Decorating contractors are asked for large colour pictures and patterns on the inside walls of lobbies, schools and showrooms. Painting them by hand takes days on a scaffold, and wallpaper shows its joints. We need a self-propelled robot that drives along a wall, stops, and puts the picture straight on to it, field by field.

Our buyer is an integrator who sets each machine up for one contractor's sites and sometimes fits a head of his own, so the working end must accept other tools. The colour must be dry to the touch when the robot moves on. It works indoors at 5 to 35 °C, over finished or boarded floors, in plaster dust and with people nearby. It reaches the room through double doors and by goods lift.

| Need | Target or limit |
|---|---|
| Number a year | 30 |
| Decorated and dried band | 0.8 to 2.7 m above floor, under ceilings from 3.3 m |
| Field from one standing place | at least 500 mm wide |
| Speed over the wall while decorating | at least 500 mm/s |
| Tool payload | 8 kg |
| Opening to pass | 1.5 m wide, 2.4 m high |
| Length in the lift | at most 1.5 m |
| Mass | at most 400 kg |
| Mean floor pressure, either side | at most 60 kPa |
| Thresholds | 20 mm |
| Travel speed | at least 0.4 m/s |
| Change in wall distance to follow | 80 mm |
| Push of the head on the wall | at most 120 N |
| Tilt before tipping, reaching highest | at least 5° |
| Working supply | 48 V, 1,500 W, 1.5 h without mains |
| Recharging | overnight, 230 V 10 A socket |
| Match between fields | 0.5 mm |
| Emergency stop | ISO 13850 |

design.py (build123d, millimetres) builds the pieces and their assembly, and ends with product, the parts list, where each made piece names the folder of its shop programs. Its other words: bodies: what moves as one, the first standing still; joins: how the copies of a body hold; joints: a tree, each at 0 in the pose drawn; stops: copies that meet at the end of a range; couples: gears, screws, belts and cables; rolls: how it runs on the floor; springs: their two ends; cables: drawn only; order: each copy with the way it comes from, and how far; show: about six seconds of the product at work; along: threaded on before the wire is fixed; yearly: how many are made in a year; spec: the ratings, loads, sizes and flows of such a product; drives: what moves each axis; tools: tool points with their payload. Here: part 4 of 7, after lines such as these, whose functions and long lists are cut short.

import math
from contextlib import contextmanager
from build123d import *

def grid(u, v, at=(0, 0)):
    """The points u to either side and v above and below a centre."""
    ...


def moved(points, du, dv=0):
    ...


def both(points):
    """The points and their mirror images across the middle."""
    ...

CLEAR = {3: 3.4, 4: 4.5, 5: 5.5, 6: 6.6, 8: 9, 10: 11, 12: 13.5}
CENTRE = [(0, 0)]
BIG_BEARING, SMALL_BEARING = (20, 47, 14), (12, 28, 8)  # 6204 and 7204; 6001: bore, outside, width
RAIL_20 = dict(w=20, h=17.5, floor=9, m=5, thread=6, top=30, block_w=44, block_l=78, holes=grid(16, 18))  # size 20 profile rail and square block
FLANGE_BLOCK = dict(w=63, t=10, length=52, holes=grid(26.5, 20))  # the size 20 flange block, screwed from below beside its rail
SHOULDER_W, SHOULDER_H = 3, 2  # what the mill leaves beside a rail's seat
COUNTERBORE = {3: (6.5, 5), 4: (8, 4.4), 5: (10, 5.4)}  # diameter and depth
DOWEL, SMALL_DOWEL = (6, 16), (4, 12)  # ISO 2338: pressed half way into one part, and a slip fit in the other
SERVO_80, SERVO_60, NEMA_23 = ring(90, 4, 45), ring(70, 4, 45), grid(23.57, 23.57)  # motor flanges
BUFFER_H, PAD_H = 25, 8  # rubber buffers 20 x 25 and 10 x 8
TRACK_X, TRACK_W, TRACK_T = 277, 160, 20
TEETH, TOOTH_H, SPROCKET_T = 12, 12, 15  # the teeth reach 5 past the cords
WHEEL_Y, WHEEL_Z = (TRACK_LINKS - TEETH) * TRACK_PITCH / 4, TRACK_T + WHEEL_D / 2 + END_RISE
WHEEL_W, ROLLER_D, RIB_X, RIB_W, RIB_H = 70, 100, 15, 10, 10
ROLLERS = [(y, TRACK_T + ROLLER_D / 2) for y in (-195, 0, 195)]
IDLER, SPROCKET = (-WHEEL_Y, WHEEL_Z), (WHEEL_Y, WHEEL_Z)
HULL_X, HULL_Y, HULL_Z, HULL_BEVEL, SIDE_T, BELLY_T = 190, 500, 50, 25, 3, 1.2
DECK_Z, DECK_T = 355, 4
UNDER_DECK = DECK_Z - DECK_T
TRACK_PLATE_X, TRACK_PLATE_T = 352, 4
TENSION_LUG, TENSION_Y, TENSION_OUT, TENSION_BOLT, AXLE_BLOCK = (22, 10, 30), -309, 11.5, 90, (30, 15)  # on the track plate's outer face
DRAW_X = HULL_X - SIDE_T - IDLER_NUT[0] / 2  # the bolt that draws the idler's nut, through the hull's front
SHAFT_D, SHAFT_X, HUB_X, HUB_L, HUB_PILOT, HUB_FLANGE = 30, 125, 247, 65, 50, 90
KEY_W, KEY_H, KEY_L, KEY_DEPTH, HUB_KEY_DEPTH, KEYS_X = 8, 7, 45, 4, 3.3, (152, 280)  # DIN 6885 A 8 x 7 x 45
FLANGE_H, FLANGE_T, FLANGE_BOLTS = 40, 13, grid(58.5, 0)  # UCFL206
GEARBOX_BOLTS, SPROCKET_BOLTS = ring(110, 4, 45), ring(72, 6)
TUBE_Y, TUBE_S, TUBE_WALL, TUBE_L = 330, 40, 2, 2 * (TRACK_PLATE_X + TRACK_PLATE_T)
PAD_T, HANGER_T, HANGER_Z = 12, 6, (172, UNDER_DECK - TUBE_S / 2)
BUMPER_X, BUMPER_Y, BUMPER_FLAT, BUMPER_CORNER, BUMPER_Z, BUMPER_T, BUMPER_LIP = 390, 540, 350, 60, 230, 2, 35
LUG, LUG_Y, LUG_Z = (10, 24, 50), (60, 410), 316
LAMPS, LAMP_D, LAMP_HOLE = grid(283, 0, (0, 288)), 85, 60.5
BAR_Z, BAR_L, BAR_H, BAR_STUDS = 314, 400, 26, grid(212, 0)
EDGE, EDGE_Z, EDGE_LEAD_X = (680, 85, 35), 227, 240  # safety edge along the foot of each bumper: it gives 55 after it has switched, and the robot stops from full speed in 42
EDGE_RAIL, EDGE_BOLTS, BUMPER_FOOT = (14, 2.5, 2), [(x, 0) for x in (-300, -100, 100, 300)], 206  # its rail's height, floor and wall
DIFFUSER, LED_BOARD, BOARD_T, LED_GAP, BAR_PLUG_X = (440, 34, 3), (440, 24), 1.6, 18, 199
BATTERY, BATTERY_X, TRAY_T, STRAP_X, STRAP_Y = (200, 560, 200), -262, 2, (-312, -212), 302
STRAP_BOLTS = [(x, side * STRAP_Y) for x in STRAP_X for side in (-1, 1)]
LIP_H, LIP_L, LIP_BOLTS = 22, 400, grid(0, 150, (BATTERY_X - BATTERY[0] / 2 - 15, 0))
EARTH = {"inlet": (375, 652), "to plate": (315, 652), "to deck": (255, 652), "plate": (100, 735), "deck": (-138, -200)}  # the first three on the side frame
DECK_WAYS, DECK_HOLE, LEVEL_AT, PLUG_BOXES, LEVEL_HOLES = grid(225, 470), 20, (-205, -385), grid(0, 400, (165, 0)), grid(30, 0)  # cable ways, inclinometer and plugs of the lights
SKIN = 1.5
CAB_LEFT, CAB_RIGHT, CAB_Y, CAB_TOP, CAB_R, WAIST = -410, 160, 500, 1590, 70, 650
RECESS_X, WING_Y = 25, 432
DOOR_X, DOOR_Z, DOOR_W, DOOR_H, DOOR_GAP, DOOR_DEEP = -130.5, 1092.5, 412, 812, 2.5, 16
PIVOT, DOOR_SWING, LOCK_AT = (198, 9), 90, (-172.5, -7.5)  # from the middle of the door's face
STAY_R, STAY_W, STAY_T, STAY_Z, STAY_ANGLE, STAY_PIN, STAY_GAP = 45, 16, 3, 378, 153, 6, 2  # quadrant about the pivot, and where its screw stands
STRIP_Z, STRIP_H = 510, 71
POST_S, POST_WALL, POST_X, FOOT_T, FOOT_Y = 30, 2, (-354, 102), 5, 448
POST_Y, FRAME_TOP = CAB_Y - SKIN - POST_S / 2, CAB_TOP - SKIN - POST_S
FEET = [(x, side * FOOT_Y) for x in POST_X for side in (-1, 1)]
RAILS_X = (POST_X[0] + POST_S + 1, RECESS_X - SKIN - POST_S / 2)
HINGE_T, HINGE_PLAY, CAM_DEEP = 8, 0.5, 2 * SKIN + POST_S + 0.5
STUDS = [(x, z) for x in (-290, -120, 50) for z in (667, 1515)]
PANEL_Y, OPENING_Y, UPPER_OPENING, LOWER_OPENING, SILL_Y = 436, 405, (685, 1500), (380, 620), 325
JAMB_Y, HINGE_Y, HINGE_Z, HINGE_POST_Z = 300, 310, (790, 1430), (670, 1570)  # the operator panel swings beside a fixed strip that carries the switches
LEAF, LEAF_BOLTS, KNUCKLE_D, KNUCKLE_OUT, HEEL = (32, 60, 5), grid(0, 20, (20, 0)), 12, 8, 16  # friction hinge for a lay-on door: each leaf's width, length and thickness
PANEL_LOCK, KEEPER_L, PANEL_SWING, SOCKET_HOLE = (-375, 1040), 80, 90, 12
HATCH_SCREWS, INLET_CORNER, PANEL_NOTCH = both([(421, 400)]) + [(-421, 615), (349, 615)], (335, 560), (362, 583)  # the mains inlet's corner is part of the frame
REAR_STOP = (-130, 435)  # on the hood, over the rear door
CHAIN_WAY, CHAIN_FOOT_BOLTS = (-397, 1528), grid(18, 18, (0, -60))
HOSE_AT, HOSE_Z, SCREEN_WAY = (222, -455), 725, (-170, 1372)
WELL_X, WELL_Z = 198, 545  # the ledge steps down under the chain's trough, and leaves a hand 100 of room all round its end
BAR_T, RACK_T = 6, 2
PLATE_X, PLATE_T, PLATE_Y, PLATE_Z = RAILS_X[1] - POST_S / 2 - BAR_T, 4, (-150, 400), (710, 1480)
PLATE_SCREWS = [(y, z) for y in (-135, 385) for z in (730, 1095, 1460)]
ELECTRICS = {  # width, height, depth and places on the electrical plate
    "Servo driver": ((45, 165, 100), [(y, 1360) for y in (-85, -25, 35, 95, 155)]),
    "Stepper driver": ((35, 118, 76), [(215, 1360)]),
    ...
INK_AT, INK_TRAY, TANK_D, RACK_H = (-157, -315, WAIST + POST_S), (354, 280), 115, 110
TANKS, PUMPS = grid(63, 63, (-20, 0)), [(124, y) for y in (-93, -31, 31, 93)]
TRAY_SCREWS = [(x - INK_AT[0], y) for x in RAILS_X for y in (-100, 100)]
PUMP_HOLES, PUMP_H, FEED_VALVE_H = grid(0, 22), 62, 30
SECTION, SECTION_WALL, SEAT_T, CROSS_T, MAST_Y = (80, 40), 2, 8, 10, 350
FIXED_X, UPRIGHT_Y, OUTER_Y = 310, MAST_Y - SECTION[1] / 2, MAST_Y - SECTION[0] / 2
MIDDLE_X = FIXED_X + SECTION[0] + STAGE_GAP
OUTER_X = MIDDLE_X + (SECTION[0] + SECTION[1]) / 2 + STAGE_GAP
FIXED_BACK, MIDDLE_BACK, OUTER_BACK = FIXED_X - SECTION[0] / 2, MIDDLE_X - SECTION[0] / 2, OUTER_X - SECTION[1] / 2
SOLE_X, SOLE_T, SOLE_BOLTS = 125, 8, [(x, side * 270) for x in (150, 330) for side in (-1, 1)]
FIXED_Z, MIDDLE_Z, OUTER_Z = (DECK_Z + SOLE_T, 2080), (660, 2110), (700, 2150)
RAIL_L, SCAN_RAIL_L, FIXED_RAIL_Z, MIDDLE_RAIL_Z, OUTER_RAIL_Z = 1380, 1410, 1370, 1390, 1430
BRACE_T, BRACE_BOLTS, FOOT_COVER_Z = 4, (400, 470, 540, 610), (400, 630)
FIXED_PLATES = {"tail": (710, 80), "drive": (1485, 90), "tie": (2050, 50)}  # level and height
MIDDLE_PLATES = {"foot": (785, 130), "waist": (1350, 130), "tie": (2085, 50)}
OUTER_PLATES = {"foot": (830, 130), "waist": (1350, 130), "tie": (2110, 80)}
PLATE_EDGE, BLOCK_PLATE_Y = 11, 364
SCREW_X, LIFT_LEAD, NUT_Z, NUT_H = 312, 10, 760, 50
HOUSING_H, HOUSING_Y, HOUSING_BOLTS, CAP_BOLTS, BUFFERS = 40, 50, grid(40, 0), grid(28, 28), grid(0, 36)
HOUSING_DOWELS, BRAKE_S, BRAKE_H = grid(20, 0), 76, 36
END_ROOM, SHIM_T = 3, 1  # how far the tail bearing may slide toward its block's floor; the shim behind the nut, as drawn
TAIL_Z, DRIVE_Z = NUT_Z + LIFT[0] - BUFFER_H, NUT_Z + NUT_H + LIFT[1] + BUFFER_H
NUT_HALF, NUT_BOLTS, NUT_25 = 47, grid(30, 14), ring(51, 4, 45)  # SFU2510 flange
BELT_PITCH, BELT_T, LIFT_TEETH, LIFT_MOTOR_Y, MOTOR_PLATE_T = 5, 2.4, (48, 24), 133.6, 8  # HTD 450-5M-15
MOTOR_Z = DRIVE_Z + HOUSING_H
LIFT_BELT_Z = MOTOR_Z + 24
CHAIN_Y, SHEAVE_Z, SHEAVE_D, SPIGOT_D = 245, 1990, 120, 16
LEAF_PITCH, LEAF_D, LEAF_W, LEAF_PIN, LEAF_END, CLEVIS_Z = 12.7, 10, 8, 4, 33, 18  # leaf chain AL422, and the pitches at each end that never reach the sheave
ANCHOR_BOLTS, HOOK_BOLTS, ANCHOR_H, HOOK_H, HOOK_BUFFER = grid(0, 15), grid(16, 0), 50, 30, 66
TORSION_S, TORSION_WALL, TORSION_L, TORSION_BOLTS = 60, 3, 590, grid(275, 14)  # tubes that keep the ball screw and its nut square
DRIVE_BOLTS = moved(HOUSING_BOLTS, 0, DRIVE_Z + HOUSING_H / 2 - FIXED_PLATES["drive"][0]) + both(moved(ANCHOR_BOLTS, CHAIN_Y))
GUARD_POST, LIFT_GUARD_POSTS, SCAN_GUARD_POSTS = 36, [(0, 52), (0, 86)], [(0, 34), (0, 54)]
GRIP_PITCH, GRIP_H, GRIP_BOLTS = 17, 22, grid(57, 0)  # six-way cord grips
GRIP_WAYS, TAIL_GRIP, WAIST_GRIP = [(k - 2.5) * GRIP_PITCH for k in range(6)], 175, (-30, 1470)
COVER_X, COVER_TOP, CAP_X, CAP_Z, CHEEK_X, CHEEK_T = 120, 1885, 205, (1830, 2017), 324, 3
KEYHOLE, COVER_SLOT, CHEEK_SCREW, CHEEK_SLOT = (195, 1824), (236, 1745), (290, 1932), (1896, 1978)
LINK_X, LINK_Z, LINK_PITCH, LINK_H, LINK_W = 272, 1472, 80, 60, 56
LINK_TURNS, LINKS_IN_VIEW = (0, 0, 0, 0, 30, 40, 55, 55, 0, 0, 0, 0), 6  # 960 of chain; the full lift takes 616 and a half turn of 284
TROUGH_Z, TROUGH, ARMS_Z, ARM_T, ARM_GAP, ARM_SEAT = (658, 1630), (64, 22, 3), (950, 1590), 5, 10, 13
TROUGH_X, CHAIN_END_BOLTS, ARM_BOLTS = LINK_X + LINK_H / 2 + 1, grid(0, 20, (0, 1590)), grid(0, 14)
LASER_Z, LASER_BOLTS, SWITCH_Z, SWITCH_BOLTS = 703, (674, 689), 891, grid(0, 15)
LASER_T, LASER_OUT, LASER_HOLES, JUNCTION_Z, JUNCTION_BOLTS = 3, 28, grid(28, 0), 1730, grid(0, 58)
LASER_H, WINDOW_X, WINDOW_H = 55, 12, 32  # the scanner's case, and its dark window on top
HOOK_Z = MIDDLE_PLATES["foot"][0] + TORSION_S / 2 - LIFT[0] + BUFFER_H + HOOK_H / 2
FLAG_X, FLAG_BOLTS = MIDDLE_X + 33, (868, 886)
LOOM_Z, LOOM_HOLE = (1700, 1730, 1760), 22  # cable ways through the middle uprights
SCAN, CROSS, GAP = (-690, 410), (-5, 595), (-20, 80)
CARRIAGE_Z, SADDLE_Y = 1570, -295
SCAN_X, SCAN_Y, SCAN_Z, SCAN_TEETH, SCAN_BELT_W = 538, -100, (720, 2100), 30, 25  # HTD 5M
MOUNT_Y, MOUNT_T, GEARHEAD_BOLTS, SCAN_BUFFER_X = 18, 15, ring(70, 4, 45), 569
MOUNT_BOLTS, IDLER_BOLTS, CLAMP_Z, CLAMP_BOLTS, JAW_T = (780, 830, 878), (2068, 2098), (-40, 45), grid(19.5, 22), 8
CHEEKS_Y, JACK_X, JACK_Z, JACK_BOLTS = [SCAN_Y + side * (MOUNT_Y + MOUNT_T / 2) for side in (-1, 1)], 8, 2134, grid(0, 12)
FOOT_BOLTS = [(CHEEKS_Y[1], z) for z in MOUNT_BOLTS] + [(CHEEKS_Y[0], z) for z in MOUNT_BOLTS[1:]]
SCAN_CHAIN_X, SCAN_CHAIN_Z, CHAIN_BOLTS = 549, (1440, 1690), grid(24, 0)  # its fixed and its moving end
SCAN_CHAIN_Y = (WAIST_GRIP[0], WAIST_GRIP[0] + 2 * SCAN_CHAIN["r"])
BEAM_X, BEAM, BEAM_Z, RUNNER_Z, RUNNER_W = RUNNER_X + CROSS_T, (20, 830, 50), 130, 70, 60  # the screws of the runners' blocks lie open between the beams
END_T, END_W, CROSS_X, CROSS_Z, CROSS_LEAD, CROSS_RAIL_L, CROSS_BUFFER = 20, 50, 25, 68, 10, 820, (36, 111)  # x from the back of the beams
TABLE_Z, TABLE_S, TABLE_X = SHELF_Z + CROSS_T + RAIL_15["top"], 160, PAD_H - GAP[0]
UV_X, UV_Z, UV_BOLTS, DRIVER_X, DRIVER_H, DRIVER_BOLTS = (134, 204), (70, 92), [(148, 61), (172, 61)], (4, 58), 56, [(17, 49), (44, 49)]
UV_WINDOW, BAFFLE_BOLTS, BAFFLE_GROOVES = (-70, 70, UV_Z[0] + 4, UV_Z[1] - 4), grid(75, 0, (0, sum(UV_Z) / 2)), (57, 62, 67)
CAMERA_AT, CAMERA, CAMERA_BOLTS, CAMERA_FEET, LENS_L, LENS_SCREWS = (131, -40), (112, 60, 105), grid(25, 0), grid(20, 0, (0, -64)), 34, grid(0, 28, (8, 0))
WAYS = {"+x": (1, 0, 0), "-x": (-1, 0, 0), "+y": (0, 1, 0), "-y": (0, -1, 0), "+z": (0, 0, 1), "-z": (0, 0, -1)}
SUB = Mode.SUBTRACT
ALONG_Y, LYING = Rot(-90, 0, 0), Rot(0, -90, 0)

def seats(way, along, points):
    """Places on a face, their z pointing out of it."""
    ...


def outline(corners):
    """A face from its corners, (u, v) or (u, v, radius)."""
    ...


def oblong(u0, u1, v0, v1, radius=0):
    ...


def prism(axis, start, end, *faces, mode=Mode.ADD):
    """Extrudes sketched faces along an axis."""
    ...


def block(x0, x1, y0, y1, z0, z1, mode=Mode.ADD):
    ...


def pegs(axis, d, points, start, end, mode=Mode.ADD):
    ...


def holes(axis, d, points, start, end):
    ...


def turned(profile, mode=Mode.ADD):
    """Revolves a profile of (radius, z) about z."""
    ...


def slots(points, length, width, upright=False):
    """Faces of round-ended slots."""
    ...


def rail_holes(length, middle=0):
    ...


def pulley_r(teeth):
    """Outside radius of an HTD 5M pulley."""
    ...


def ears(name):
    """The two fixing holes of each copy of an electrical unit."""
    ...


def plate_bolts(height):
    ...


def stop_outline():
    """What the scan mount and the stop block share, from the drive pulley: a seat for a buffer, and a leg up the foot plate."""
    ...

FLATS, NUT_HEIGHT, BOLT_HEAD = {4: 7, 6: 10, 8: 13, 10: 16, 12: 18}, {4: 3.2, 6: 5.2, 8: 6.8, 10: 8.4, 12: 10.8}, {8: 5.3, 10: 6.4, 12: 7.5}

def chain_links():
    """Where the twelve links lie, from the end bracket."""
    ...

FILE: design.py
def make_sub_tank():
    with BuildPart() as part:
        prism("z", 0, 90, oblong(-24, 24, -16, 16, 4))
        pegs("z", 6, [(12, 0)], -12, 0)
        pegs("z", 6, grid(12, 0) + CENTRE, 90, 100)  # ink, lead, air
        holes("z", 4, [(-12, 0)], 0, 9)
    return part.part

def make_uv_lamp():
    """It stands on two feet. Its window faces +x; its fans draw at the back and blow out at the top."""
    half, (low, high) = TABLE_S / 2, UV_Z
    with BuildPart() as part:
        prism("x", *UV_X, oblong(-half, half, low, high, 2))
        prism("x", UV_X[1] - 1, UV_X[1], oblong(*UV_WINDOW, 2), mode=SUB)
        holes("x", 3, BAFFLE_BOLTS, UV_X[1] - 8, UV_X[1])
        prism("z", high - 6, high, *slots([(UV_X[0] + 35, 12 * k) for k in range(-5, 6)], 44, 5), mode=SUB)
        holes("x", 18, [(y, (low + high) / 2) for y in (-55, 0, 55)], UV_X[0], UV_X[0] + 4)
        (first, z), (last, _) = UV_BOLTS
        for side in (-1, 1):
            prism("y", *sorted((side * (half - 8), side * half)), oblong(first - 7, last + 7, z - 6, low + 3, 2))
            holes("y", 4, UV_BOLTS, side * (half - 8), side * half)
    return part.part


def make_camera():
    """Its back lies on y = 0."""
    w, t, h = CAMERA
    with BuildPart() as part:
        prism("y", -t, 0, oblong(-w / 2, w / 2, -h / 2, h / 2, 3))
        prism("y", 12 - t, -10, outline([(-w / 2, -34), (-w / 2, 26), (-w / 2 - 55, 26, 28), (-w / 2 - 55, -34, 28)]))
        prism("y", -t, 2 - t, *(oblong(x - 7, x + 7, -38, 36, 1) for x in (-41, 39)), mode=SUB)
        holes("y", 4, CAMERA_BOLTS, -9, 0)
    return part.part


def make_camera_foot():
    with BuildPart() as part:
        prism("y", -3, 0, oblong(-32, 32, CAMERA_FEET[0][1] - 8, -CAMERA[2] / 2, 1))
        holes("y", CLEAR[4], CAMERA_FEET, -3, 0)
    return part.part


def make_camera_grille():
    with BuildPart() as part:
        prism("y", 0, 1.6, oblong(-7, 7, -38, 36, 1))
    return part.part


def make_camera_hood():
    _, t, h = CAMERA
    with BuildPart() as part:
        block(0, LENS_L, -t, -2, -h / 2, h / 2)
        block(16, LENS_L, 4 - t, -6, 4 - h / 2, h / 2 - 4, SUB)
        holes("x", 30, [(-1 - t / 2, 0)], 6, 16)  # lens
        holes("y", 3, LENS_SCREWS, -t, 10 - t)
    return part.part


def make_laser_sensor():
    with BuildPart() as part:
        prism("y", -24, 24, oblong(-36, 60, 0, LASER_H, 3))
        pegs("z", 19, CENTRE, -18, 0)
        holes("z", 4, LASER_HOLES, 0, 9)
        holes("y", 10, [(2, 32)], -24, -18)  # lamp window
    return part.part


def make_laser_window():
    with BuildPart() as part:
        turned([(0, 0), (19, 0), (23, WINDOW_H - 6), (23, WINDOW_H, 2), (0, WINDOW_H)])
    return part.part


def make_home_switch():
    with BuildPart() as part:
        prism("z", 0, 18, oblong(-10, 30, -23, 23, 3))
        holes("z", CLEAR[4], SWITCH_BOLTS, 0, 18)
    return part.part


# ================================================================ where each copy lies, and the order of assembly
PLACES, BODIES, JOINS, STEPS = {}, {"frame": []}, [], [[]]
SIDES = (("right", 1, "+x"), ("left", -1, "-x"))
ENDS = (("front", -1, "-y"), ("rear", 1, "+y"))
HALF_TURN = Rot(0, 0, 180)


def opposite(way):
    return {"+": "-", "-": "+"}[way[0]] + way[1]


def fit(piece, places, on="frame"):
    """Sets copies of a piece on a body, and gives their names."""
    places = places if isinstance(places, list) else [places]
    first = len(PLACES.setdefault(piece, [])) + 1
    PLACES[piece] += places
    names = [f"{piece}-{first + k}" for k in range(len(places))]
    BODIES.setdefault(on, []).extend(names)
    return names


def step(names, way=None, travel=150, **more):
    """One step of the order. way: an axis, a path of several moves, or the word for what is laid in place."""
    if isinstance(way, list):
        how = {"path": way}
    else:
        how = {} if way is None else {"from": list(WAYS[way]), "travel": travel} if way in WAYS else {"in_place": way}
    STEPS[-1].append({"put": names, **how, **more})
    return names


def put(piece, places, way=None, travel=150, on="frame"):
    return step(fit(piece, places, on), way, travel)


@contextmanager
def group(name, way=None, travel=150, **more):
    """What is built aside and then goes in as one."""
    STEPS.append([])
    yield
    steps = STEPS.pop()
    STEPS[-1].append({"group": name, "steps": steps})
    step(["@" + name], way, travel, **more)


def screw(kind, m, length, way, face, points, on="frame", frame=Pos(), deep=0):
    """Screws of the tracks, the mast and the carriage are set with thread-locker. deep: how far their seat lies inside a tube."""
    return put(f"{kind} M{m}x{length}", [frame * p for p in seats(way, face, points)], way, length + deep + 5, on)


def reach_in(piece, places, first, via, last, on="frame"):
    """Copies that go in one by one through an opening: from the first moves off their places, over a point, to the last moves."""
    for place in places:
        free = place.position + sum(map(Vector, first), Vector())
        put(piece, place, [*first, [round(c, 1) for c in Vector(via) - free], *last], on=on)


def join(how, names, *others):
    JOINS.extend([name, other[0], how] for name in names for other in others)


def bearing(size, place, way, inner_on, outer_on, travel=40):
    rings = fit(f"Inner ring {size}", place, inner_on), fit(f"Outer ring {size}", place, outer_on)
    step(rings[0] + rings[1], way, travel)
    return rings


def panel_part(piece, nut, way, face, t, at, on="frame"):
    """A part that goes through a panel, with its nut behind."""
    put(piece, seats(way, face, at), way, 80, on)
    put(nut, seats(opposite(way), face - sum(WAYS[way]) * t, at), opposite(way), 70, on)


def cord_grip(way, face, at, on="frame"):
    put("Cord grip", seats(way, face, [at]), way, 40, on)
    screw("Cap screw", 5, 30, way, face + sum(WAYS[way]) * GRIP_H, moved(GRIP_BOLTS, *at), on)


def dowels(piece, size, way, face, points, keeper, on="frame", frame=Pos()):
    """Pressed half way into the part that keeps them."""
    join("press", put(piece, [frame * p * Pos(0, 0, -size[1] / 2) for p in seats(way, face, points)], way, 20, on), keeper)


def block_screws(m, way, face, points, on, frame=Pos()):
    """Guide blocks float in the holes' play until they have been run along their rails; the tips stay 0.6 off the threads' ends."""
    screw("Cap screw", m, 10, way, face - COUNTERBORE[m][1], points, on, frame)


def earth_stud(way, face, at, sheet):
    """A stud of its own, masked when the sheet is coated."""
    join("weld", put("Short stud", seats(way, face, [at]), way, 15), sheet)
    for piece, up in (("Earth lug", 1), ("Nut M4", 1.8)):
        put(piece, seats(way, face + sum(WAYS[way]) * up, [at]), way, 15)


# ---------------------------------------------------------------- hull: MAG stitch welds, coated afterwards
deck = put("Deck", Pos(0, 0, UNDER_DECK))
tubes = put("Cross tube", seats("+x", -TUBE_L / 2, grid(TUBE_Y, 0, (0, UNDER_DECK - TUBE_S / 2))), "-z")
join("weld", tubes + put("Mast pad", seats("-z", UNDER_DECK, SOLE_BOLTS), "-z") + put("Weld pad", seats("-z", UNDER_DECK, FEET), "-z"), deck)
join("weld", put("Weld nut", seats("-z", UNDER_DECK, STRAP_BOLTS + LIP_BOLTS), "-z"), deck)
for tube, at in zip(tubes, grid(TUBE_Y, 0, (0, HANGER_Z[1]))):
    for _, side, out in SIDES:
        join("weld", put("Weld pad", seats(out, side * TUBE_L / 2, [at]), out), [tube])
LUG_X = BUMPER_X - BUMPER_T
join("weld", put("Bumper lug", [Pos(x, side * y, UNDER_DECK) for x in (LUG_X - LUG[0], -LUG_X) for y in LUG_Y for side in (-1, 1)], "-z"), deck)
FLANGE_AT, DRAW_Y = moved(FLANGE_BOLTS, *SPROCKET), BELLY_T - HULL_Y + TENSION_LUG[1] / 2
hull_sides = []
for name, side, out in SIDES:
    inward, inside = opposite(out), side * (HULL_X - SIDE_T)
    with group(f"{name} hull side", "-z", 300):
        hull_sides += put("Hull side", Pos(min(inside, side * HULL_X), 0, 0))
        put("Idler nut", Pos(side * DRAW_X, *IDLER), inward, 20)
        cage = put("Nut cage", seats(inward, inside, [IDLER]), inward, 30)
        nuts = put("Weld nut M10", seats(inward, inside, ROLLERS), inward, 20) + put("Weld nut M12", seats(inward, inside, FLANGE_AT), inward, 20)
        join("weld", cage + nuts + put("Draw lug", Pos(inside, DRAW_Y, WHEEL_Z) * Rot(0, 0, 90 + 90 * side), inward), hull_sides[-1:])
join("weld", hull_sides, deck, put("Belly", Pos(), "-z", 300))

# ---------------------------------------------------------------- tracks: every bolt is driven from outside
for name, side, out in SIDES:
    inward, track, bolts, axles = opposite(out), f"{name} track", FLANGE_AT, [IDLER, *ROLLERS]

    def at(x, point=SPROCKET, way=out):
        return seats(way, side * x, [point])[0]

    gearbox = at(HULL_X - SIDE_T)
    step(fit("Track motor", gearbox) + fit("Track motor output", gearbox, track), [[-side * 72, 0, 0], [0, -170, 0], [0, 0, 300]])
    screw("Cap screw", 8, 16, out, side * HULL_X, moved(GEARBOX_BOLTS, *SPROCKET))
    with group(f"{name} drive shaft", out, 250):
        put("Drive shaft", at(SHAFT_X), on=track)
        step(fit("Flange housing", at(HULL_X)) + fit("Flange ring", at(HULL_X), track), inward)
        put("Key", [at(x) * Pos(SHAFT_D / 2 - KEY_DEPTH, 0, 0) for x in KEYS_X], "+y", 100, track)
    put("Washer M12", seats(out, side * (HULL_X + FLANGE_T), bolts), out, 30)
    screw("Hex bolt", 12, 35, out, side * (HULL_X + FLANGE_T + 2.5), bolts)
    with group(f"{name} sprocket", out):
        put("Sprocket hub", at(HUB_X), on=track)
        put("Sprocket", at(TRACK_X - SPROCKET_T / 2), out, 80, track)
        screw("Cap screw", 8, 25, out, side * (TRACK_X + SPROCKET_T / 2), moved(SPROCKET_BOLTS, *SPROCKET), track)
    with group(f"{name} track plate", out, 250):  # built lying on its outer face, the axles standing on their bolts
        plate = put("Track plate", Pos(side * (TRACK_PLATE_X + TRACK_PLATE_T / 2) - TRACK_PLATE_T / 2, 0, 0))
        join("weld", put("Tension lug", Pos(side * TUBE_L / 2, TENSION_Y, WHEEL_Z) * Rot(0, 0, 90 - 90 * side), out), plate)
        join("weld", put("Weld pad", seats(out, side * TUBE_L / 2, grid(TUBE_Y, 0, (0, HANGER_Z[0]))), out), plate)
        place = at(TRACK_PLATE_X, way=inward)
        step(fit("Flange housing", place) + fit("Flange ring", place, track), inward)
        screw("Hex bolt", 12, 35, out, side * (TRACK_PLATE_X + TRACK_PLATE_T), bolts)
        put("Washer M12", seats(inward, side * (TRACK_PLATE_X - FLANGE_T), bolts), inward, 30)
        put("Nut M12", seats(inward, side * (TRACK_PLATE_X - FLANGE_T - 2.5), bolts), inward, 30)
        put("Axle block", at(TUBE_L / 2, IDLER), out, 20)
        for points, face, length in (([IDLER], TUBE_L / 2 + AXLE_BLOCK[1], 200), (ROLLERS, TUBE_L / 2, 180)):
            put("Washer M10", seats(out, side * face, points), out, 20)
            screw("Hex bolt", 10, length, out, side * (face + 2), points)
        for k, point in enumerate(axles):
            body = f"{name} roller {k}" if k else f"{name} idler"
            with group(f"{body} on its axle", inward, 200):
                put("Axle", at(HULL_X, point))
                with group(body, out):
                    tyre = put("Roller" if k else "Idler", at(TRACK_X, point), on=body)
                    for way, x in ((out, TRACK_X + WHEEL_W / 2 - BIG_BEARING[2]), (inward, TRACK_X - WHEEL_W / 2 + BIG_BEARING[2])):
                        join("press", bearing(6204, at(x, point, way), way, "frame", body, 70)[1], tyre)
                put("Axle sleeve", at(TRACK_X + WHEEL_W / 2, point), out, 60)
    put("Track", Pos(side * TRACK_X, 0, WHEEL_Z), "wound")
    put("Hanger", [Pos(side * (TUBE_L / 2 + PAD_T + HANGER_T / 2), y, 0) for y in (-TUBE_Y, TUBE_Y)], out)
    face, points = TUBE_L / 2 + PAD_T + HANGER_T, both([(TUBE_Y, z) for z in HANGER_Z])
    put("Washer M10", seats(out, side * face, points), out, 20)
    screw("Hex bolt", 10, 25, out, side * (face + 2), points)
    push, draw = [(side * (TUBE_L / 2 + TENSION_OUT), WHEEL_Z)], [(side * DRAW_X, WHEEL_Z)]  # the track is tensioned with all in place: one bolt pushes the axle's outer end, one draws its inner end
    put("Nut M8", seats("+y", TENSION_Y + TENSION_LUG[1] / 2, push), "+y", 20)
    screw("Hex bolt", 8, TENSION_BOLT, "+y", IDLER[0] + AXLE_BLOCK[0] / 2 + TENSION_BOLT, push)
    put("Washer M8", seats("-y", -HULL_Y, draw), "-y", 20)
    screw("Hex bolt", 8, TENSION_BOLT, "-y", -HULL_Y - 1.6, draw)

# ---------------------------------------------------------------- bumpers, battery
for name, side, out in ENDS:
    inward, inside, studs = opposite(out), side * (BUMPER_Y - BUMPER_T), moved(BAR_STUDS, 0, BAR_Z)
    with group(f"{name} bumper", out, 600):
        bumper = put("Bumper", Rot(0, 0, 90 + 90 * side))
        join("weld", put("Long stud", seats(inward, inside, studs), inward, 30), bumper)
        panel_part("Lamp", "Lamp nut", out, side * BUMPER_Y, BUMPER_T, LAMPS)
        edge = Pos(0, side * BUMPER_Y, EDGE_Z) * Rot(0, 0, 90 + 90 * side)
        step(fit("Edge rail", edge) + fit("Safety edge", edge), out, 30)
        screw("Cap screw", 5, 10, inward, inside, moved(EDGE_BOLTS, 0, EDGE_Z))
        put("Diffuser", seats(inward, inside, [(0, BAR_Z)]), inward, 40)
        put("Board spacer", seats(inward, inside - side * DIFFUSER[2], studs), inward, 40)
        board = side * (BUMPER_Y - BUMPER_T - DIFFUSER[2] - LED_GAP - BOARD_T)
        put("Light board", seats(out, board, [(0, BAR_Z)]), inward, 40)
        put("Nut M4", seats(inward, board, studs), inward, 20)
    for _, across, way in SIDES:
        screw("Button screw", 6, 12, way, across * BUMPER_X, [(side * y, LUG_Z) for y in LUG_Y])
put("Deck grommet", seats("+z", DECK_Z, DECK_WAYS), "+z")
put("Inclinometer", Pos(*LEVEL_AT, DECK_Z) * Rot(0, 0, 90), "+z")
put("Plug box", [Pos(*at, DECK_Z) * Rot(0, 0, 90) for at in PLUG_BOXES], "+z")
screw("Cap screw", 4, 8, "+z", DECK_Z + 2, [p for at in (LEVEL_AT, *PLUG_BOXES) for p in moved(LEVEL_HOLES, *at)])
put("Earth lug", Pos(*EARTH["deck"], DECK_Z) * Rot(0, 0, 90), "+z")
screw("Cap screw", 4, 6, "+z", DECK_Z + 0.8, [EARTH["deck"]])
put("Battery tray", Pos(BATTERY_X, 0, DECK_Z), "+z")
put("Battery", Pos(BATTERY_X, 0, DECK_Z + TRAY_T), "+z")
put("Battery strap", [Pos(x, 0, DECK_Z + TRAY_T) for x in STRAP_X], "+z", 250)
screw("Cap screw", 6, 16, "+z", DECK_Z + 2 * TRAY_T, STRAP_BOLTS)
put("Battery lip", Pos(0, 0, DECK_Z), "-x", 100)
screw("Cap screw", 6, 16, "+z", DECK_Z + TRAY_T, LIP_BOLTS)

# ---------------------------------------------------------------- cabinet: frame and black skin are TIG stitch welded, ground and coated as one
DOORS = {name: Pos(DOOR_X, 0, DOOR_Z) * Rot(90 + 90 * side, 0, 0) * Pos(0, -CAB_Y - SKIN, 0) for name, side, _ in ENDS}
with group("cabinet", "+z", 400):
    ends = []
    for name, side, out in ENDS:
        with group(f"{name} frame", out if ends else None):
            rails = put("Cross rail", seats("+x", POST_X[0] + POST_S / 2, [(side * POST_Y, z - POST_S / 2) for z in (WAIST, FRAME_TOP)]))
            posts = [put("Post", Pos(x, side * POST_Y, DECK_Z + FOOT_T), way) for x, way in zip(POST_X, ("-x", "+x"))]
            join("weld", rails, *posts)
            for x, post in zip(POST_X, posts):
                join("weld", put("Post foot", Pos(x, side * POST_Y, DECK_Z) * Rot(0, 0, 90 + 90 * side), "-z"), post)
            lugs = [DOORS[name] * Pos(*PIVOT, z) for z in (DOOR_H / 2 + HINGE_PLAY, -DOOR_H / 2 - HINGE_PLAY - HINGE_T)]
            join("weld", put("Door lug", lugs, "-x", 50), posts[1])
            stop = DOORS[name] * Pos(POST_X[0] + POST_X[1] - 2 * DOOR_X - PIVOT[0], DOOR_DEEP + HINGE_T, -150) * Rot(90, 0, 0) * HALF_TURN
            join("weld", put("Door lug", stop, "+x", 50), posts[0])
        ends.append((rails, posts))
    lower = put("Tray rail", [Pos(x, -POST_Y - POST_S / 2, WAIST + POST_S / 2) * ALONG_Y for x in RAILS_X], "+z", 60)
    upper = put("Top rail", [Pos(x, -POST_Y - POST_S / 2, FRAME_TOP + POST_S / 2) * ALONG_Y for x in RAILS_X], "+z")
    for door, (rails, posts) in zip(DOORS.values(), ends):
        join("weld", lower, rails[:1])
        join("weld", upper, rails[1:])
        join("weld", put("Stay lug", door * Pos(*PIVOT, STAY_Z + STAY_T + STAY_GAP), "-x", 80), posts[1])
    join("weld", put("Plate bar", [Pos(PLATE_X, y, 0) for y, _ in PLATE_SCREWS[::3]], "-x", 60), lower[1:], upper[1:])
    ledge = put("Ledge", Pos(0, 0, WAIST - SKIN), "+x", 400)
    well = put("Trough well", Pos(), "-y", 200)
    join("weld", well, ledge)
    wall = put("Wall panel", Pos(), "+x", 300)
    join("weld", wall, ledge, upper[1:])
    hood = put("Hood", Pos(), "+z", 1000)
    join("weld", hood, wall, upper[:1])
    skins = []
    for (name, side, out), (rails, posts) in zip(ENDS, ends):
        skirt, panel = put(f"{name.title()} skirt", Pos(), out), put(f"{name.title()} panel", Pos(), out)
        join("weld", skirt, ledge, *posts)
        join("weld", panel, hood, *posts)
        skins += [skirt, panel]
    join("weld", well, skins[0])
    with group("side frame", "-x"):
        side_frame, behind = put("Side frame", Pos(CAB_LEFT, 0, 0)), CAB_LEFT + SKIN + POST_S / 2
        join("weld", put("Hinge post", Pos(behind, HINGE_Y + LEAF_BOLTS[0][0], HINGE_POST_Z[0]), "+x"), side_frame)
        join("weld", put("Lock keeper", Pos(behind, -OPENING_Y - POST_S / 2, PANEL_LOCK[1] - KEEPER_L / 2), "+x"), side_frame)
    join("weld", side_frame, hood, *skins)
    join("press", put("Clinch nut", seats("+x", CAB_LEFT + SKIN, HATCH_SCREWS), "+x", 10), side_frame)
    for name in ("inlet", "to plate", "to deck"):
        earth_stud("+x", CAB_LEFT + SKIN, EARTH[name], side_frame)
    for (name, side, out), skirt in zip(ENDS, skins[::2]):
        with group(f"{name} surround", out):
            surround = put(f"{name.title()} surround", Pos())
            join("weld", put("Short stud", seats(opposite(out), side * CAB_Y, STUDS), opposite(out), 30), surround)
        reach_in("Washer nut", seats(opposite(out), side * (CAB_Y - SKIN), STUDS), [[0, -side * 45, 0]], (DOOR_X, side * 450, DOOR_Z), [[0, side * 200, 0]])
        join("glue", put("End strip", Pos(0, 0, STRIP_Z + STRIP_H / 2) * Rot(90 + 90 * side, 0, 0), out), skirt)
    panel_part("Stop button", "Panel nut", "+z", CAB_TOP, SKIN, [REAR_STOP])
    put("Grommet", seats("+x", RECESS_X, [CHAIN_WAY]), "+x", 30)
    put("Chain foot", Pos(RECESS_X, *CHAIN_WAY), "+x", 200)
    screw("Cap screw", 5, 12, "-x", RECESS_X - SKIN, moved(CHAIN_FOOT_BOLTS, *CHAIN_WAY))
    put("Small grommet", Pos(*HOSE_AT, WELL_Z), "+z", 150)
    put("Small grommet", seats("+x", CAB_RIGHT, [(HOSE_AT[1], HOSE_Z)]), "+x", 200)
for _, side, _ in ENDS:
    feet = seats("+z", DECK_Z + FOOT_T, [(x, side * FOOT_Y) for x in POST_X])
    reach_in("Cap screw M10x20", feet, [[0, 0, 40]], (DOOR_X, side * 400, 500), [[0, 0, 500], [0, side * 300, 0]])

with group("electrics", [[-20, 0, 0], [0, JAMB_Y - PLATE_Y[1] - 10, 0], [-500, 0, 0]]):
    face = PLATE_X - PLATE_T
    earth_stud("-x", face, EARTH["plate"], put("Electrical plate", Pos(face, 0, 0)))
    for name, (_, places) in ELECTRICS.items():
        put(name, seats("-x", face, places), "-x")
        screw("Cap screw", 4, 6, "-x", face - 2, ears(name))
reach_in("Cap screw M6x10", seats("-x", PLATE_X - PLATE_T, PLATE_SCREWS), [[-150, 0, 0]], (-300, 0, 1000), [[-300, 0, 0]])

INK = Pos(INK_AT)
put("Ink tray", INK, [[0, 0, 12], [0, -400, 0]])
with group("ink rack", [[0, 0, 30], [0, -400, 0]]):
    put("Ink rack", INK * Pos(0, 0, SKIN))
    put("Pump", [INK * p for p in seats("+z", SKIN + RACK_H + 2, PUMPS)], "+z")
    pump_bolts = [p for at in PUMPS for p in moved(PUMP_HOLES, *at)]
    screw("Cap screw", 4, 8, "+z", SKIN + RACK_H + 4, pump_bolts, frame=INK)
    put("Nut M4", [INK * p for p in seats("-z", SKIN + RACK_H, pump_bolts)], "-z", 15)
    for piece, up in (("Feed valve", PUMP_H), ("Ink filter", PUMP_H + FEED_VALVE_H)):
        put(piece, [INK * p for p in seats("+z", SKIN + RACK_H + RACK_T + up, PUMPS)], "+z", 30)
put("Tapping screw", [INK * p for p in seats("+z", SKIN + 2, TRAY_SCREWS)], "+z", 20)
for at in TANKS:
    join("rests", put("Ink tank", INK * Pos(*at, SKIN), [[0, 0, 330], [0, -450, 0]]), ["Ink tray-1"])

# ---------------------------------------------------------------- fixed mast
SCREW = Pos(SCREW_X, 0, 0)


def anchor_bolt(x, y, top, bottom, on="frame"):
    put("Anchor bolt", Pos(x, y, top), "+z", 60, on)
    for k in range(2):
        put("Nut M8", seats("-z", bottom - k * NUT_HEIGHT[8], [(x, y)]), "-z", 30, on)


def rails_and_plates(upright_name, x, y, ends, rail_z, plates, half, on, rail=("Mast rail", RAIL_L)):
    """Two uprights with their rails against the shoulders, and the plates dowelled across their backs."""
    plates, back = list(plates), x - half - CROSS_T
    for side, name in zip((-1, 1), put(upright_name, [Pos(x, side * y, ends[0]) for side in (-1, 1)], on=on)):
        dowels("Dowel", DOWEL, "-x", x - half, [(side * y, z) for _, (z, _), _ in plates], [name], on)
    put(rail[0], [Pos(x + half, side * y, rail_z) for side in (-1, 1)], "+x", on=on)
    screw("Cap screw", 5, 16, "+x", x + half + RAIL_20["floor"], both([(y, z) for z in rail_holes(rail[1], rail_z)]), on)
    for piece, (z, height), blocks in plates:
        if blocks:
            with group(piece, "-x"):
                put(piece, Pos(back, 0, z), on=on)
                put("Mast block", [Pos(back - RAIL_20["top"], side * UPRIGHT_Y, z) for side in (-1, 1)], "-x", on=on)
                # from behind, beside the other stage's upright: they are tightened, and can be reset, with the stage on its rails
                screw("Cap screw", 5, 18, "-x", back - FLANGE_BLOCK["t"], both(moved(FLANGE_BLOCK["holes"], UPRIGHT_Y, z)), on)
        else:
            put(piece, Pos(back, 0, z), "-x", on=on)
        screw("Cap screw", 6, 20, "-x", back, grid(y, plate_bolts(height), (0, z)), on)


with group("fixed mast", "+z", 1300):
    rails_and_plates("Fixed upright", FIXED_X, UPRIGHT_Y, FIXED_Z, FIXED_RAIL_Z, zip(("Tail plate", "Drive plate", "Tie plate"), FIXED_PLATES.values(), (0, 0, 0)), SECTION[0] / 2, "frame")
    brace_y = MAST_Y - SECTION[1] - BRACE_T
    with group("mast foot", "-z", 350):
        sole = put("Sole", Pos(0, 0, DECK_Z))
        join("weld", put("Brace", [Pos(FIXED_X, side * (brace_y + BRACE_T / 2), FIXED_Z[0]) for side in (-1, 1)], "+z"), sole)
    for _, side, out in ENDS:
        screw("Cap screw", 8, 16, opposite(out), side * brace_y, [(FIXED_X, z) for z in BRACE_BOLTS])
    with group("lift screw", "+x"):
        shoulder_z = MOTOR_Z - 2 * BIG_BEARING[2]
        lift_screw = fit("Lift screw", SCREW * Pos(0, 0, shoulder_z), "lift screw")
        step(lift_screw + fit("Lift nut", SCREW * Pos(0, 0, NUT_Z), "middle stage"))
        put("Nut bracket", SCREW * Pos(0, 0, NUT_Z), "+z", 850, "middle stage")
        screw("Cap screw", 6, 25, "-z", NUT_Z - 12, NUT_25, "middle stage", SCREW)
        for way, place, fixed in (("+z", SCREW * Pos(0, 0, DRIVE_Z), True), ("-z", SCREW * Pos(0, 0, TAIL_Z) * Rot(180, 0, 0), False)):
            with group(f"bearing block {way}", way):
                housing = put("Bearing block" if fixed else "Tail block", place)
                put("Buffer", [place * p for p in seats("-z", 0, BUFFERS)], opposite(way), 20)
                if fixed:
                    for piece, at in zip(("Dowel", "Diamond dowel"), moved(HOUSING_DOWELS, 0, HOUSING_H / 2)):
                        dowels(piece, DOWEL, "-x", FIXED_BACK - SCREW_X, [at], housing, frame=place)
            for k in range(1 + fixed):
                rings = bearing(7204 if fixed else 6204, place * Pos(0, 0, HOUSING_H + (k - 2) * BIG_BEARING[2]), way, "lift screw", "frame", 80)
                join("press", rings[0], lift_screw)
                if fixed:
                    join("press", rings[1], housing)
        put("Large lock nut", SCREW * Pos(0, 0, MOTOR_Z), "+z", 50, "lift screw")
        brake = SCREW * Pos(0, 0, TAIL_Z - HOUSING_H)  # on the screw itself, so that the mast doesn't hang on the belt
        step(fit("Lift brake", brake) + fit("Lift brake hub", brake, "lift screw"), "-z", 60)
        screw("Cap screw", 5, 45, "-z", -BRAKE_H, CAP_BOLTS, frame=brake)
    screw("Cap screw", 8, 25, "-x", FIXED_BACK - CROSS_T, moved(HOUSING_BOLTS, 0, TAIL_Z - HOUSING_H / 2))
    anchor_z = FIXED_PLATES["drive"][0]
    for name, side, _ in ENDS:
        with group(f"{name} anchor", "+x"):
            put("Chain anchor", Pos(FIXED_BACK, side * CHAIN_Y, anchor_z))
            anchor_bolt(MIDDLE_X - SHEAVE_D / 2, side * CHAIN_Y, anchor_z + ANCHOR_H / 2, anchor_z)
    put("Drive tube", Pos(FIXED_BACK - CROSS_T - TORSION_S / 2, -TORSION_L / 2, anchor_z) * ALONG_Y, "-x")
    screw("Cap screw", 8, 25, "-x", FIXED_BACK - CROSS_T - TORSION_WALL, moved(DRIVE_BOLTS, 0, anchor_z), deep=TORSION_S)
    MOTOR = SCREW * Pos(0, LIFT_MOTOR_Y, MOTOR_Z)
    with group("lift motor", "+z", 200):
        put("Motor plate", SCREW * Pos(0, 0, MOTOR_Z))
        step(fit("Lift servo", MOTOR) + fit("Lift servo shaft", MOTOR, "lift rotor"), "-z")
        screw("Cap screw", 6, 25, "+z", MOTOR_PLATE_T, SERVO_80, frame=MOTOR)
        put("Nut M6", [MOTOR * p for p in seats("-z", -10, SERVO_80)], "-z", 180)
    screw("Cap screw", 5, 16, "+z", MOTOR_Z + MOTOR_PLATE_T, CAP_BOLTS, frame=SCREW)
    for piece, y, r, body in (("Screw pulley", 0, 7.5, "lift screw"), ("Motor pulley", LIFT_MOTOR_Y, 9.5, "lift rotor")):
        put(piece, Pos(SCREW_X, y, LIFT_BELT_Z), "+z", 50, body)
        put("Set screw M4x6", seats("-x", SCREW_X - r - 6, [(y, LIFT_BELT_Z)]), "-x", 40, body)
    put("Lift belt", SCREW * Pos(0, 0, LIFT_BELT_Z), "wound")  # endless, and laid over the pulleys with the motor slack
    guard_z = MOTOR_Z + MOTOR_PLATE_T + GUARD_POST
    put("Guard post", [SCREW * p for p in seats("+z", guard_z - GUARD_POST, LIFT_GUARD_POSTS)], "+z", 50)
    put("Lift guard", SCREW * Pos(0, 0, guard_z), "+z", 60)
    screw("Cap screw", 4, 45, "+z", guard_z + SKIN, LIFT_GUARD_POSTS, frame=SCREW)
    cord_grip("-x", FIXED_BACK - CROSS_T, (TAIL_GRIP, FIXED_PLATES["tail"][0]))
screw("Cap screw", 12, 25, "+z", DECK_Z + SOLE_T, SOLE_BOLTS)
put("Foot cover", Pos(FIXED_X + SECTION[0] / 2 + SHOULDER_H, 0, 0), "+x")
screw("Button screw", 5, 10, "+x", FIXED_X + SECTION[0] / 2 + SHOULDER_H + SKIN, both([(UPRIGHT_Y, z) for z in FOOT_COVER_Z]))
with group("mast housing", [[-15, 0, 0], [0, 0, 1500]]):
    housing, cap = put("Mast housing", Pos()), put("Mast cap", Pos(), "+z")
    join("weld", housing + put("Cap cheek", [Pos(0, side * (MAST_Y + CHEEK_T / 2), 0) for side in (-1, 1)], "+z", 250), cap)
for _, side, out in ENDS:
    screw("Button screw", 4, 10, out, side * (MAST_Y + SKIN), [(FIXED_BACK - CROSS_T / 2, FIXED_PLATES[name][0]) for name in ("tail", "drive")])
    put("Slot nut", seats(out, side * (MAST_Y - SECTION_WALL), [CHEEK_SCREW]), "+z", 200)
    screw("Button screw", 5, 10, out, side * (MAST_Y + CHEEK_T), [CHEEK_SCREW])

# ---------------------------------------------------------------- middle stage: its blocks run on to the rails from above
ON = "middle stage"

with group(ON, "+z", 1450):
    rails_and_plates("Middle upright", MIDDLE_X, UPRIGHT_Y, MIDDLE_Z, MIDDLE_RAIL_Z, zip(("Middle foot plate", "Middle waist plate", "Tie plate"), MIDDLE_PLATES.values(), (1, 1, 0)), SECTION[0] / 2, ON)
    for name, side, out in ENDS:
        inward, sheave_at = opposite(out), [(MIDDLE_X, SHEAVE_Z)]
        with group(f"{name} sheave", [[0, -side * 45, 0], [200, 0, 0]]):
            put("Sheave axle", seats(inward, side * (MAST_Y - SECTION[1]), sheave_at), on=ON)
            with group(f"{name} sheave wheel", inward, 40):
                sheave = put("Sheave", seats(out, side * CHAIN_Y, sheave_at), on=f"{name} sheave")
                join("press", bearing(6204, seats(out, side * (CHAIN_Y - BIG_BEARING[2] / 2), sheave_at), out, ON, f"{name} sheave")[1], sheave)
        put("Washer M10", seats(out, side * MAST_Y, sheave_at), out, 20, ON)
        screw("Hex bolt", 10, 25, out, side * (MAST_Y + 2), sheave_at, ON)
        put("Washer M12", seats(inward, side * (CHAIN_Y - BIG_BEARING[2] / 2), sheave_at), inward, 30, ON)
        screw("Cap screw", 12, 25, inward, side * (CHAIN_Y - BIG_BEARING[2] / 2 - 2.5), sheave_at, ON)
    foot_z = MIDDLE_PLATES["foot"][0]
    put("Foot tube", Pos(MIDDLE_BACK + TORSION_S / 2, -TORSION_L / 2, foot_z) * ALONG_Y, "+x", on=ON)
    screw("Cap screw", 8, 12, "+x", MIDDLE_BACK + TORSION_WALL, moved(TORSION_BOLTS, 0, foot_z), ON, deep=TORSION_S)
put("Nut shim", Pos(MIDDLE_BACK - CROSS_T - SHIM_T, 0, NUT_Z + NUT_H / 2), "+z", 100, ON)
screw("Cap screw", 8, 25, "+x", MIDDLE_BACK + TORSION_WALL, moved(NUT_BOLTS, 0, foot_z), ON, deep=TORSION_S)
ARM_Y = -MAST_Y - ARM_GAP
TROUGH_Y = ARM_Y - ARM_T - TROUGH[0] / 2
CHAIN = Pos(LINK_X, TROUGH_Y, LINK_Z + LINK_PITCH)
LINKS = [CHAIN * place for place in chain_links()]
arm_bolts = [p for z in ARMS_Z for p in moved(ARM_BOLTS, MIDDLE_X, z)]
with group("cable chain", "+x", 500):
    put("Trough", Pos(TROUGH_X, TROUGH_Y, TROUGH_Z[0]) * Rot(0, 0, -90), on=ON)
    put("Trough arm", [Pos(MIDDLE_X, ARM_Y, z) for z in ARMS_Z], "+y", on=ON)
    trough_bolts = moved(arm_bolts, TROUGH_X + ARM_SEAT - MIDDLE_X)
    screw("Sunk screw", 4, 12, "+y", ARM_Y, trough_bolts, ON)
    put("Nut M4", seats("-y", ARM_Y - ARM_T - TROUGH[2], trough_bolts), [[0, -12, 0], [30, 0, 0]], on=ON)
    step(fit("Cable chain", CHAIN, ON) + fit("Chain pin", [link * p for link in LINKS[:LINKS_IN_VIEW] for _, side, out in ENDS for p in seats(out, side * LINK_W / 2, CENTRE)], ON), "-x")
    screw("Cap screw", 5, 10, "+x", TROUGH_X + TROUGH[2], moved(CHAIN_END_BOLTS, TROUGH_Y), ON)
    screw("Button screw", 5, 6, "-y", TROUGH_Y - LINK_W / 2, grid(17, 0, (LINK_X, LINK_Z + LINK_PITCH + 8)), ON)
put("Arm spacer", seats("-y", -MAST_Y, arm_bolts), "+x", 150, ON)
screw("Cap screw", 5, 25, "-y", ARM_Y - ARM_T, arm_bolts, ON)
for name, side, out in ENDS:
    place, laser = Pos(MIDDLE_X, side * MAST_Y, LASER_Z) * Rot(0, 0, 90 + 90 * side), (MIDDLE_X, side * (MAST_Y + LASER_OUT))
    put("Laser bracket", place, out, on=ON)
    screw("Cap screw", 5, 12, out, side * (MAST_Y + 3), [(MIDDLE_X, z) for z in LASER_BOLTS], ON)
    step(fit("Laser sensor", Pos(*laser, LASER_Z), ON) + fit("Laser window", Pos(*laser, LASER_Z) * Pos(WINDOW_X, 0, LASER_H), ON), [[0, 0, 25], [0, side * 100, 0]])
    screw("Cap screw", 4, 10, "-z", LASER_Z - 3, moved(LASER_HOLES, *laser), ON)
    put("Gland", seats("-z", MIDDLE_Z[0], [laser]), "-z", 15, ON)
    put("Gland nut", seats("+z", MIDDLE_Z[0] + 3, [laser]), [[0, 0, 12], [0, side * 60, 0]], on=ON)
put("Home switch", seats("-y", -MAST_Y, [(MIDDLE_X, SWITCH_Z)]), "-y", on=ON)
screw("Cap screw", 4, 25, "-y", -MAST_Y - 18, moved(SWITCH_BOLTS, MIDDLE_X, SWITCH_Z), ON)
join("press", put("Cable bush", seats("+y", SECTION[1] - MAST_Y, [(MIDDLE_X, z) for z in LOOM_Z]), "+y", 60, ON), ["Middle upright-1"])
put("Junction box", seats("-y", -MAST_Y, [(MIDDLE_X, JUNCTION_Z)]), "-y", on=ON)
screw("Cap screw", 4, 10, "-y", -MAST_Y - 2, moved(JUNCTION_BOLTS, MIDDLE_X, JUNCTION_Z), ON)

# ---------------------------------------------------------------- outer stage with the scan drive
ON = "outer stage"
mount_y, belt_back, buffer_z = SCAN_Y + MOUNT_Y, SCAN_X + pulley_r(SCAN_TEETH) + BELT_T, SCAN_Z[0] + stop_outline()[0]
with group(ON, "+z", 1450):
    rails_and_plates("Outer upright", OUTER_X, OUTER_Y, OUTER_Z, OUTER_RAIL_Z, zip(("Outer foot plate", "Outer waist plate", "Outer tie plate"), OUTER_PLATES.values(), (1, 1, 0)), SECTION[1] / 2, ON, ("Scan rail", SCAN_RAIL_L))
    drive_at, idler_at = ([(SCAN_X, z)] for z in SCAN_Z)
    with group("scan drive", "+x"):
        put("Scan mount", Pos(SCAN_X, mount_y, SCAN_Z[0]), on=ON)
        place = seats("-y", mount_y + MOUNT_T, drive_at)
        step(fit("Scan motor", place, ON) + fit("Scan motor output", place, "scan pulley"), "+y")
        screw("Button screw", 6, 25, "-y", mount_y, moved(GEARHEAD_BOLTS, *drive_at[0]), ON)
        put("Scan pulley", seats("-y", SCAN_Y, drive_at), "-y", 50, "scan pulley")
        put("Set screw M4x6", seats("-x", SCAN_X - 16, [(SCAN_Y, SCAN_Z[0])]), "-x", 30, "scan pulley")
        put("Buffer", Pos(SCAN_BUFFER_X, CHEEKS_Y[1], buffer_z), "+z", 20, ON)
    with group("stop block", "+x"):
        put("Stop block", Pos(SCAN_X, CHEEKS_Y[0] - MOUNT_T / 2, SCAN_Z[0]), on=ON)
        put("Buffer", Pos(SCAN_BUFFER_X, CHEEKS_Y[0], buffer_z), "+z", 20, ON)
    with group("scan idler", "+x"):
        step(fit("Idler hub", seats("-y", SCAN_Y, idler_at), ON) + fit("Idler pulley", seats("-y", SCAN_Y, idler_at), "scan idler"))
        for y, (_, _, out) in zip(CHEEKS_Y, ENDS):
            put("Idler block", Pos(SCAN_X, y - MOUNT_T / 2, SCAN_Z[1]), out, on=ON)
        screw("Cap screw", 10, 80, "-y", CHEEKS_Y[0] - MOUNT_T / 2, idler_at, ON)
        put("Nut M10", seats("+y", CHEEKS_Y[1] + MOUNT_T / 2, idler_at), "+y", 30, ON)
        put("Buffer", seats("-z", CARRIAGE_Z + CLAMP_Z[1] + SCAN[1] + BUFFER_H, [(SCAN_BUFFER_X, y) for y in CHEEKS_Y]), "-z", 20, ON)
    screw("Cap screw", 8, 25, "-x", OUTER_BACK - CROSS_T, FOOT_BOLTS, ON)
    idler_bolts, JACK = [(y, z) for y in CHEEKS_Y for z in IDLER_BOLTS], Pos(OUTER_BACK, SCAN_Y, JACK_Z)
    put("Washer M6", seats("-x", OUTER_BACK - CROSS_T, idler_bolts), "-x", 20, ON)
    screw("Cap screw", 6, 20, "-x", OUTER_BACK - CROSS_T - 1.6, idler_bolts, ON)
    put("Jack plate", JACK, "+z", 40, ON)
    screw("Cap screw", 5, 20, "+z", CROSS_T, moved(JACK_BOLTS, -CROSS_T / 2), ON, JACK)
    screw("Cap screw", 6, 25, "+z", CROSS_T, [(JACK_X, y - SCAN_Y) for y in CHEEKS_Y], ON, JACK)
    cord_grip("-x", OUTER_BACK - CROSS_T, WAIST_GRIP, ON)
    put("Scan chain", Pos(SCAN_CHAIN_X, SCAN_CHAIN_Y[0], SCAN_CHAIN_Z[0]), "+x", on=ON)
    screw("Cap screw", 5, 16, "+x", OUTER_BACK + 7, moved(CHAIN_BOLTS, *WAIST_GRIP), ON)
put("Home flag", Pos(), "-y", on=ON)
screw("Cap screw", 4, 10, "-y", -BLOCK_PLATE_Y - TRAY_T, [(OUTER_BACK - CROSS_T / 2, z) for z in FLAG_BOLTS], ON)
for name, side, _ in ENDS:
    with group(f"{name} hook", [[-25, 0, 0], [0, 0, 160], [200, 0, 0]]):
        put("Chain hook", Pos(OUTER_BACK - CROSS_T, side * CHAIN_Y, HOOK_Z), on=ON)
        put("Buffer", seats("-z", HOOK_Z - HOOK_H / 2, [(OUTER_BACK - CROSS_T - HOOK_BUFFER, side * CHAIN_Y)]), "-z", 20, ON)
        anchor_bolt(MIDDLE_X + SHEAVE_D / 2, side * CHAIN_Y, HOOK_Z + HOOK_H / 2, HOOK_Z - HOOK_H / 2, ON)
screw("Cap screw", 6, 25, "+x", OUTER_BACK, both(moved(HOOK_BOLTS, CHAIN_Y, HOOK_Z)), ON)
LEAF_ENDS = {"frame": (MIDDLE_X - SHEAVE_D / 2, anchor_z + ANCHOR_H / 2 + CLEVIS_Z), ON: (MIDDLE_X + SHEAVE_D / 2, HOOK_Z + HOOK_H / 2 + CLEVIS_Z)}
for body, (x, z) in LEAF_ENDS.items():
    put("Leaf chain", [Pos(x, side * CHAIN_Y, z) for side in (-1, 1)], "threaded", on=body)

# ---------------------------------------------------------------- carriage with the cross slide
CARRIAGE, SADDLE = Pos(0, 0, CARRIAGE_Z), Pos(0, SADDLE_Y, CARRIAGE_Z)
ON, axis_x, axis_z, beam_y = "carriage", BEAM_X + CROSS_X, CARRIAGE_Z + CROSS_Z, BEAM[1] / 2
cross_axis, beam_front = [(axis_x, axis_z)], BEAM_X + BEAM[0]
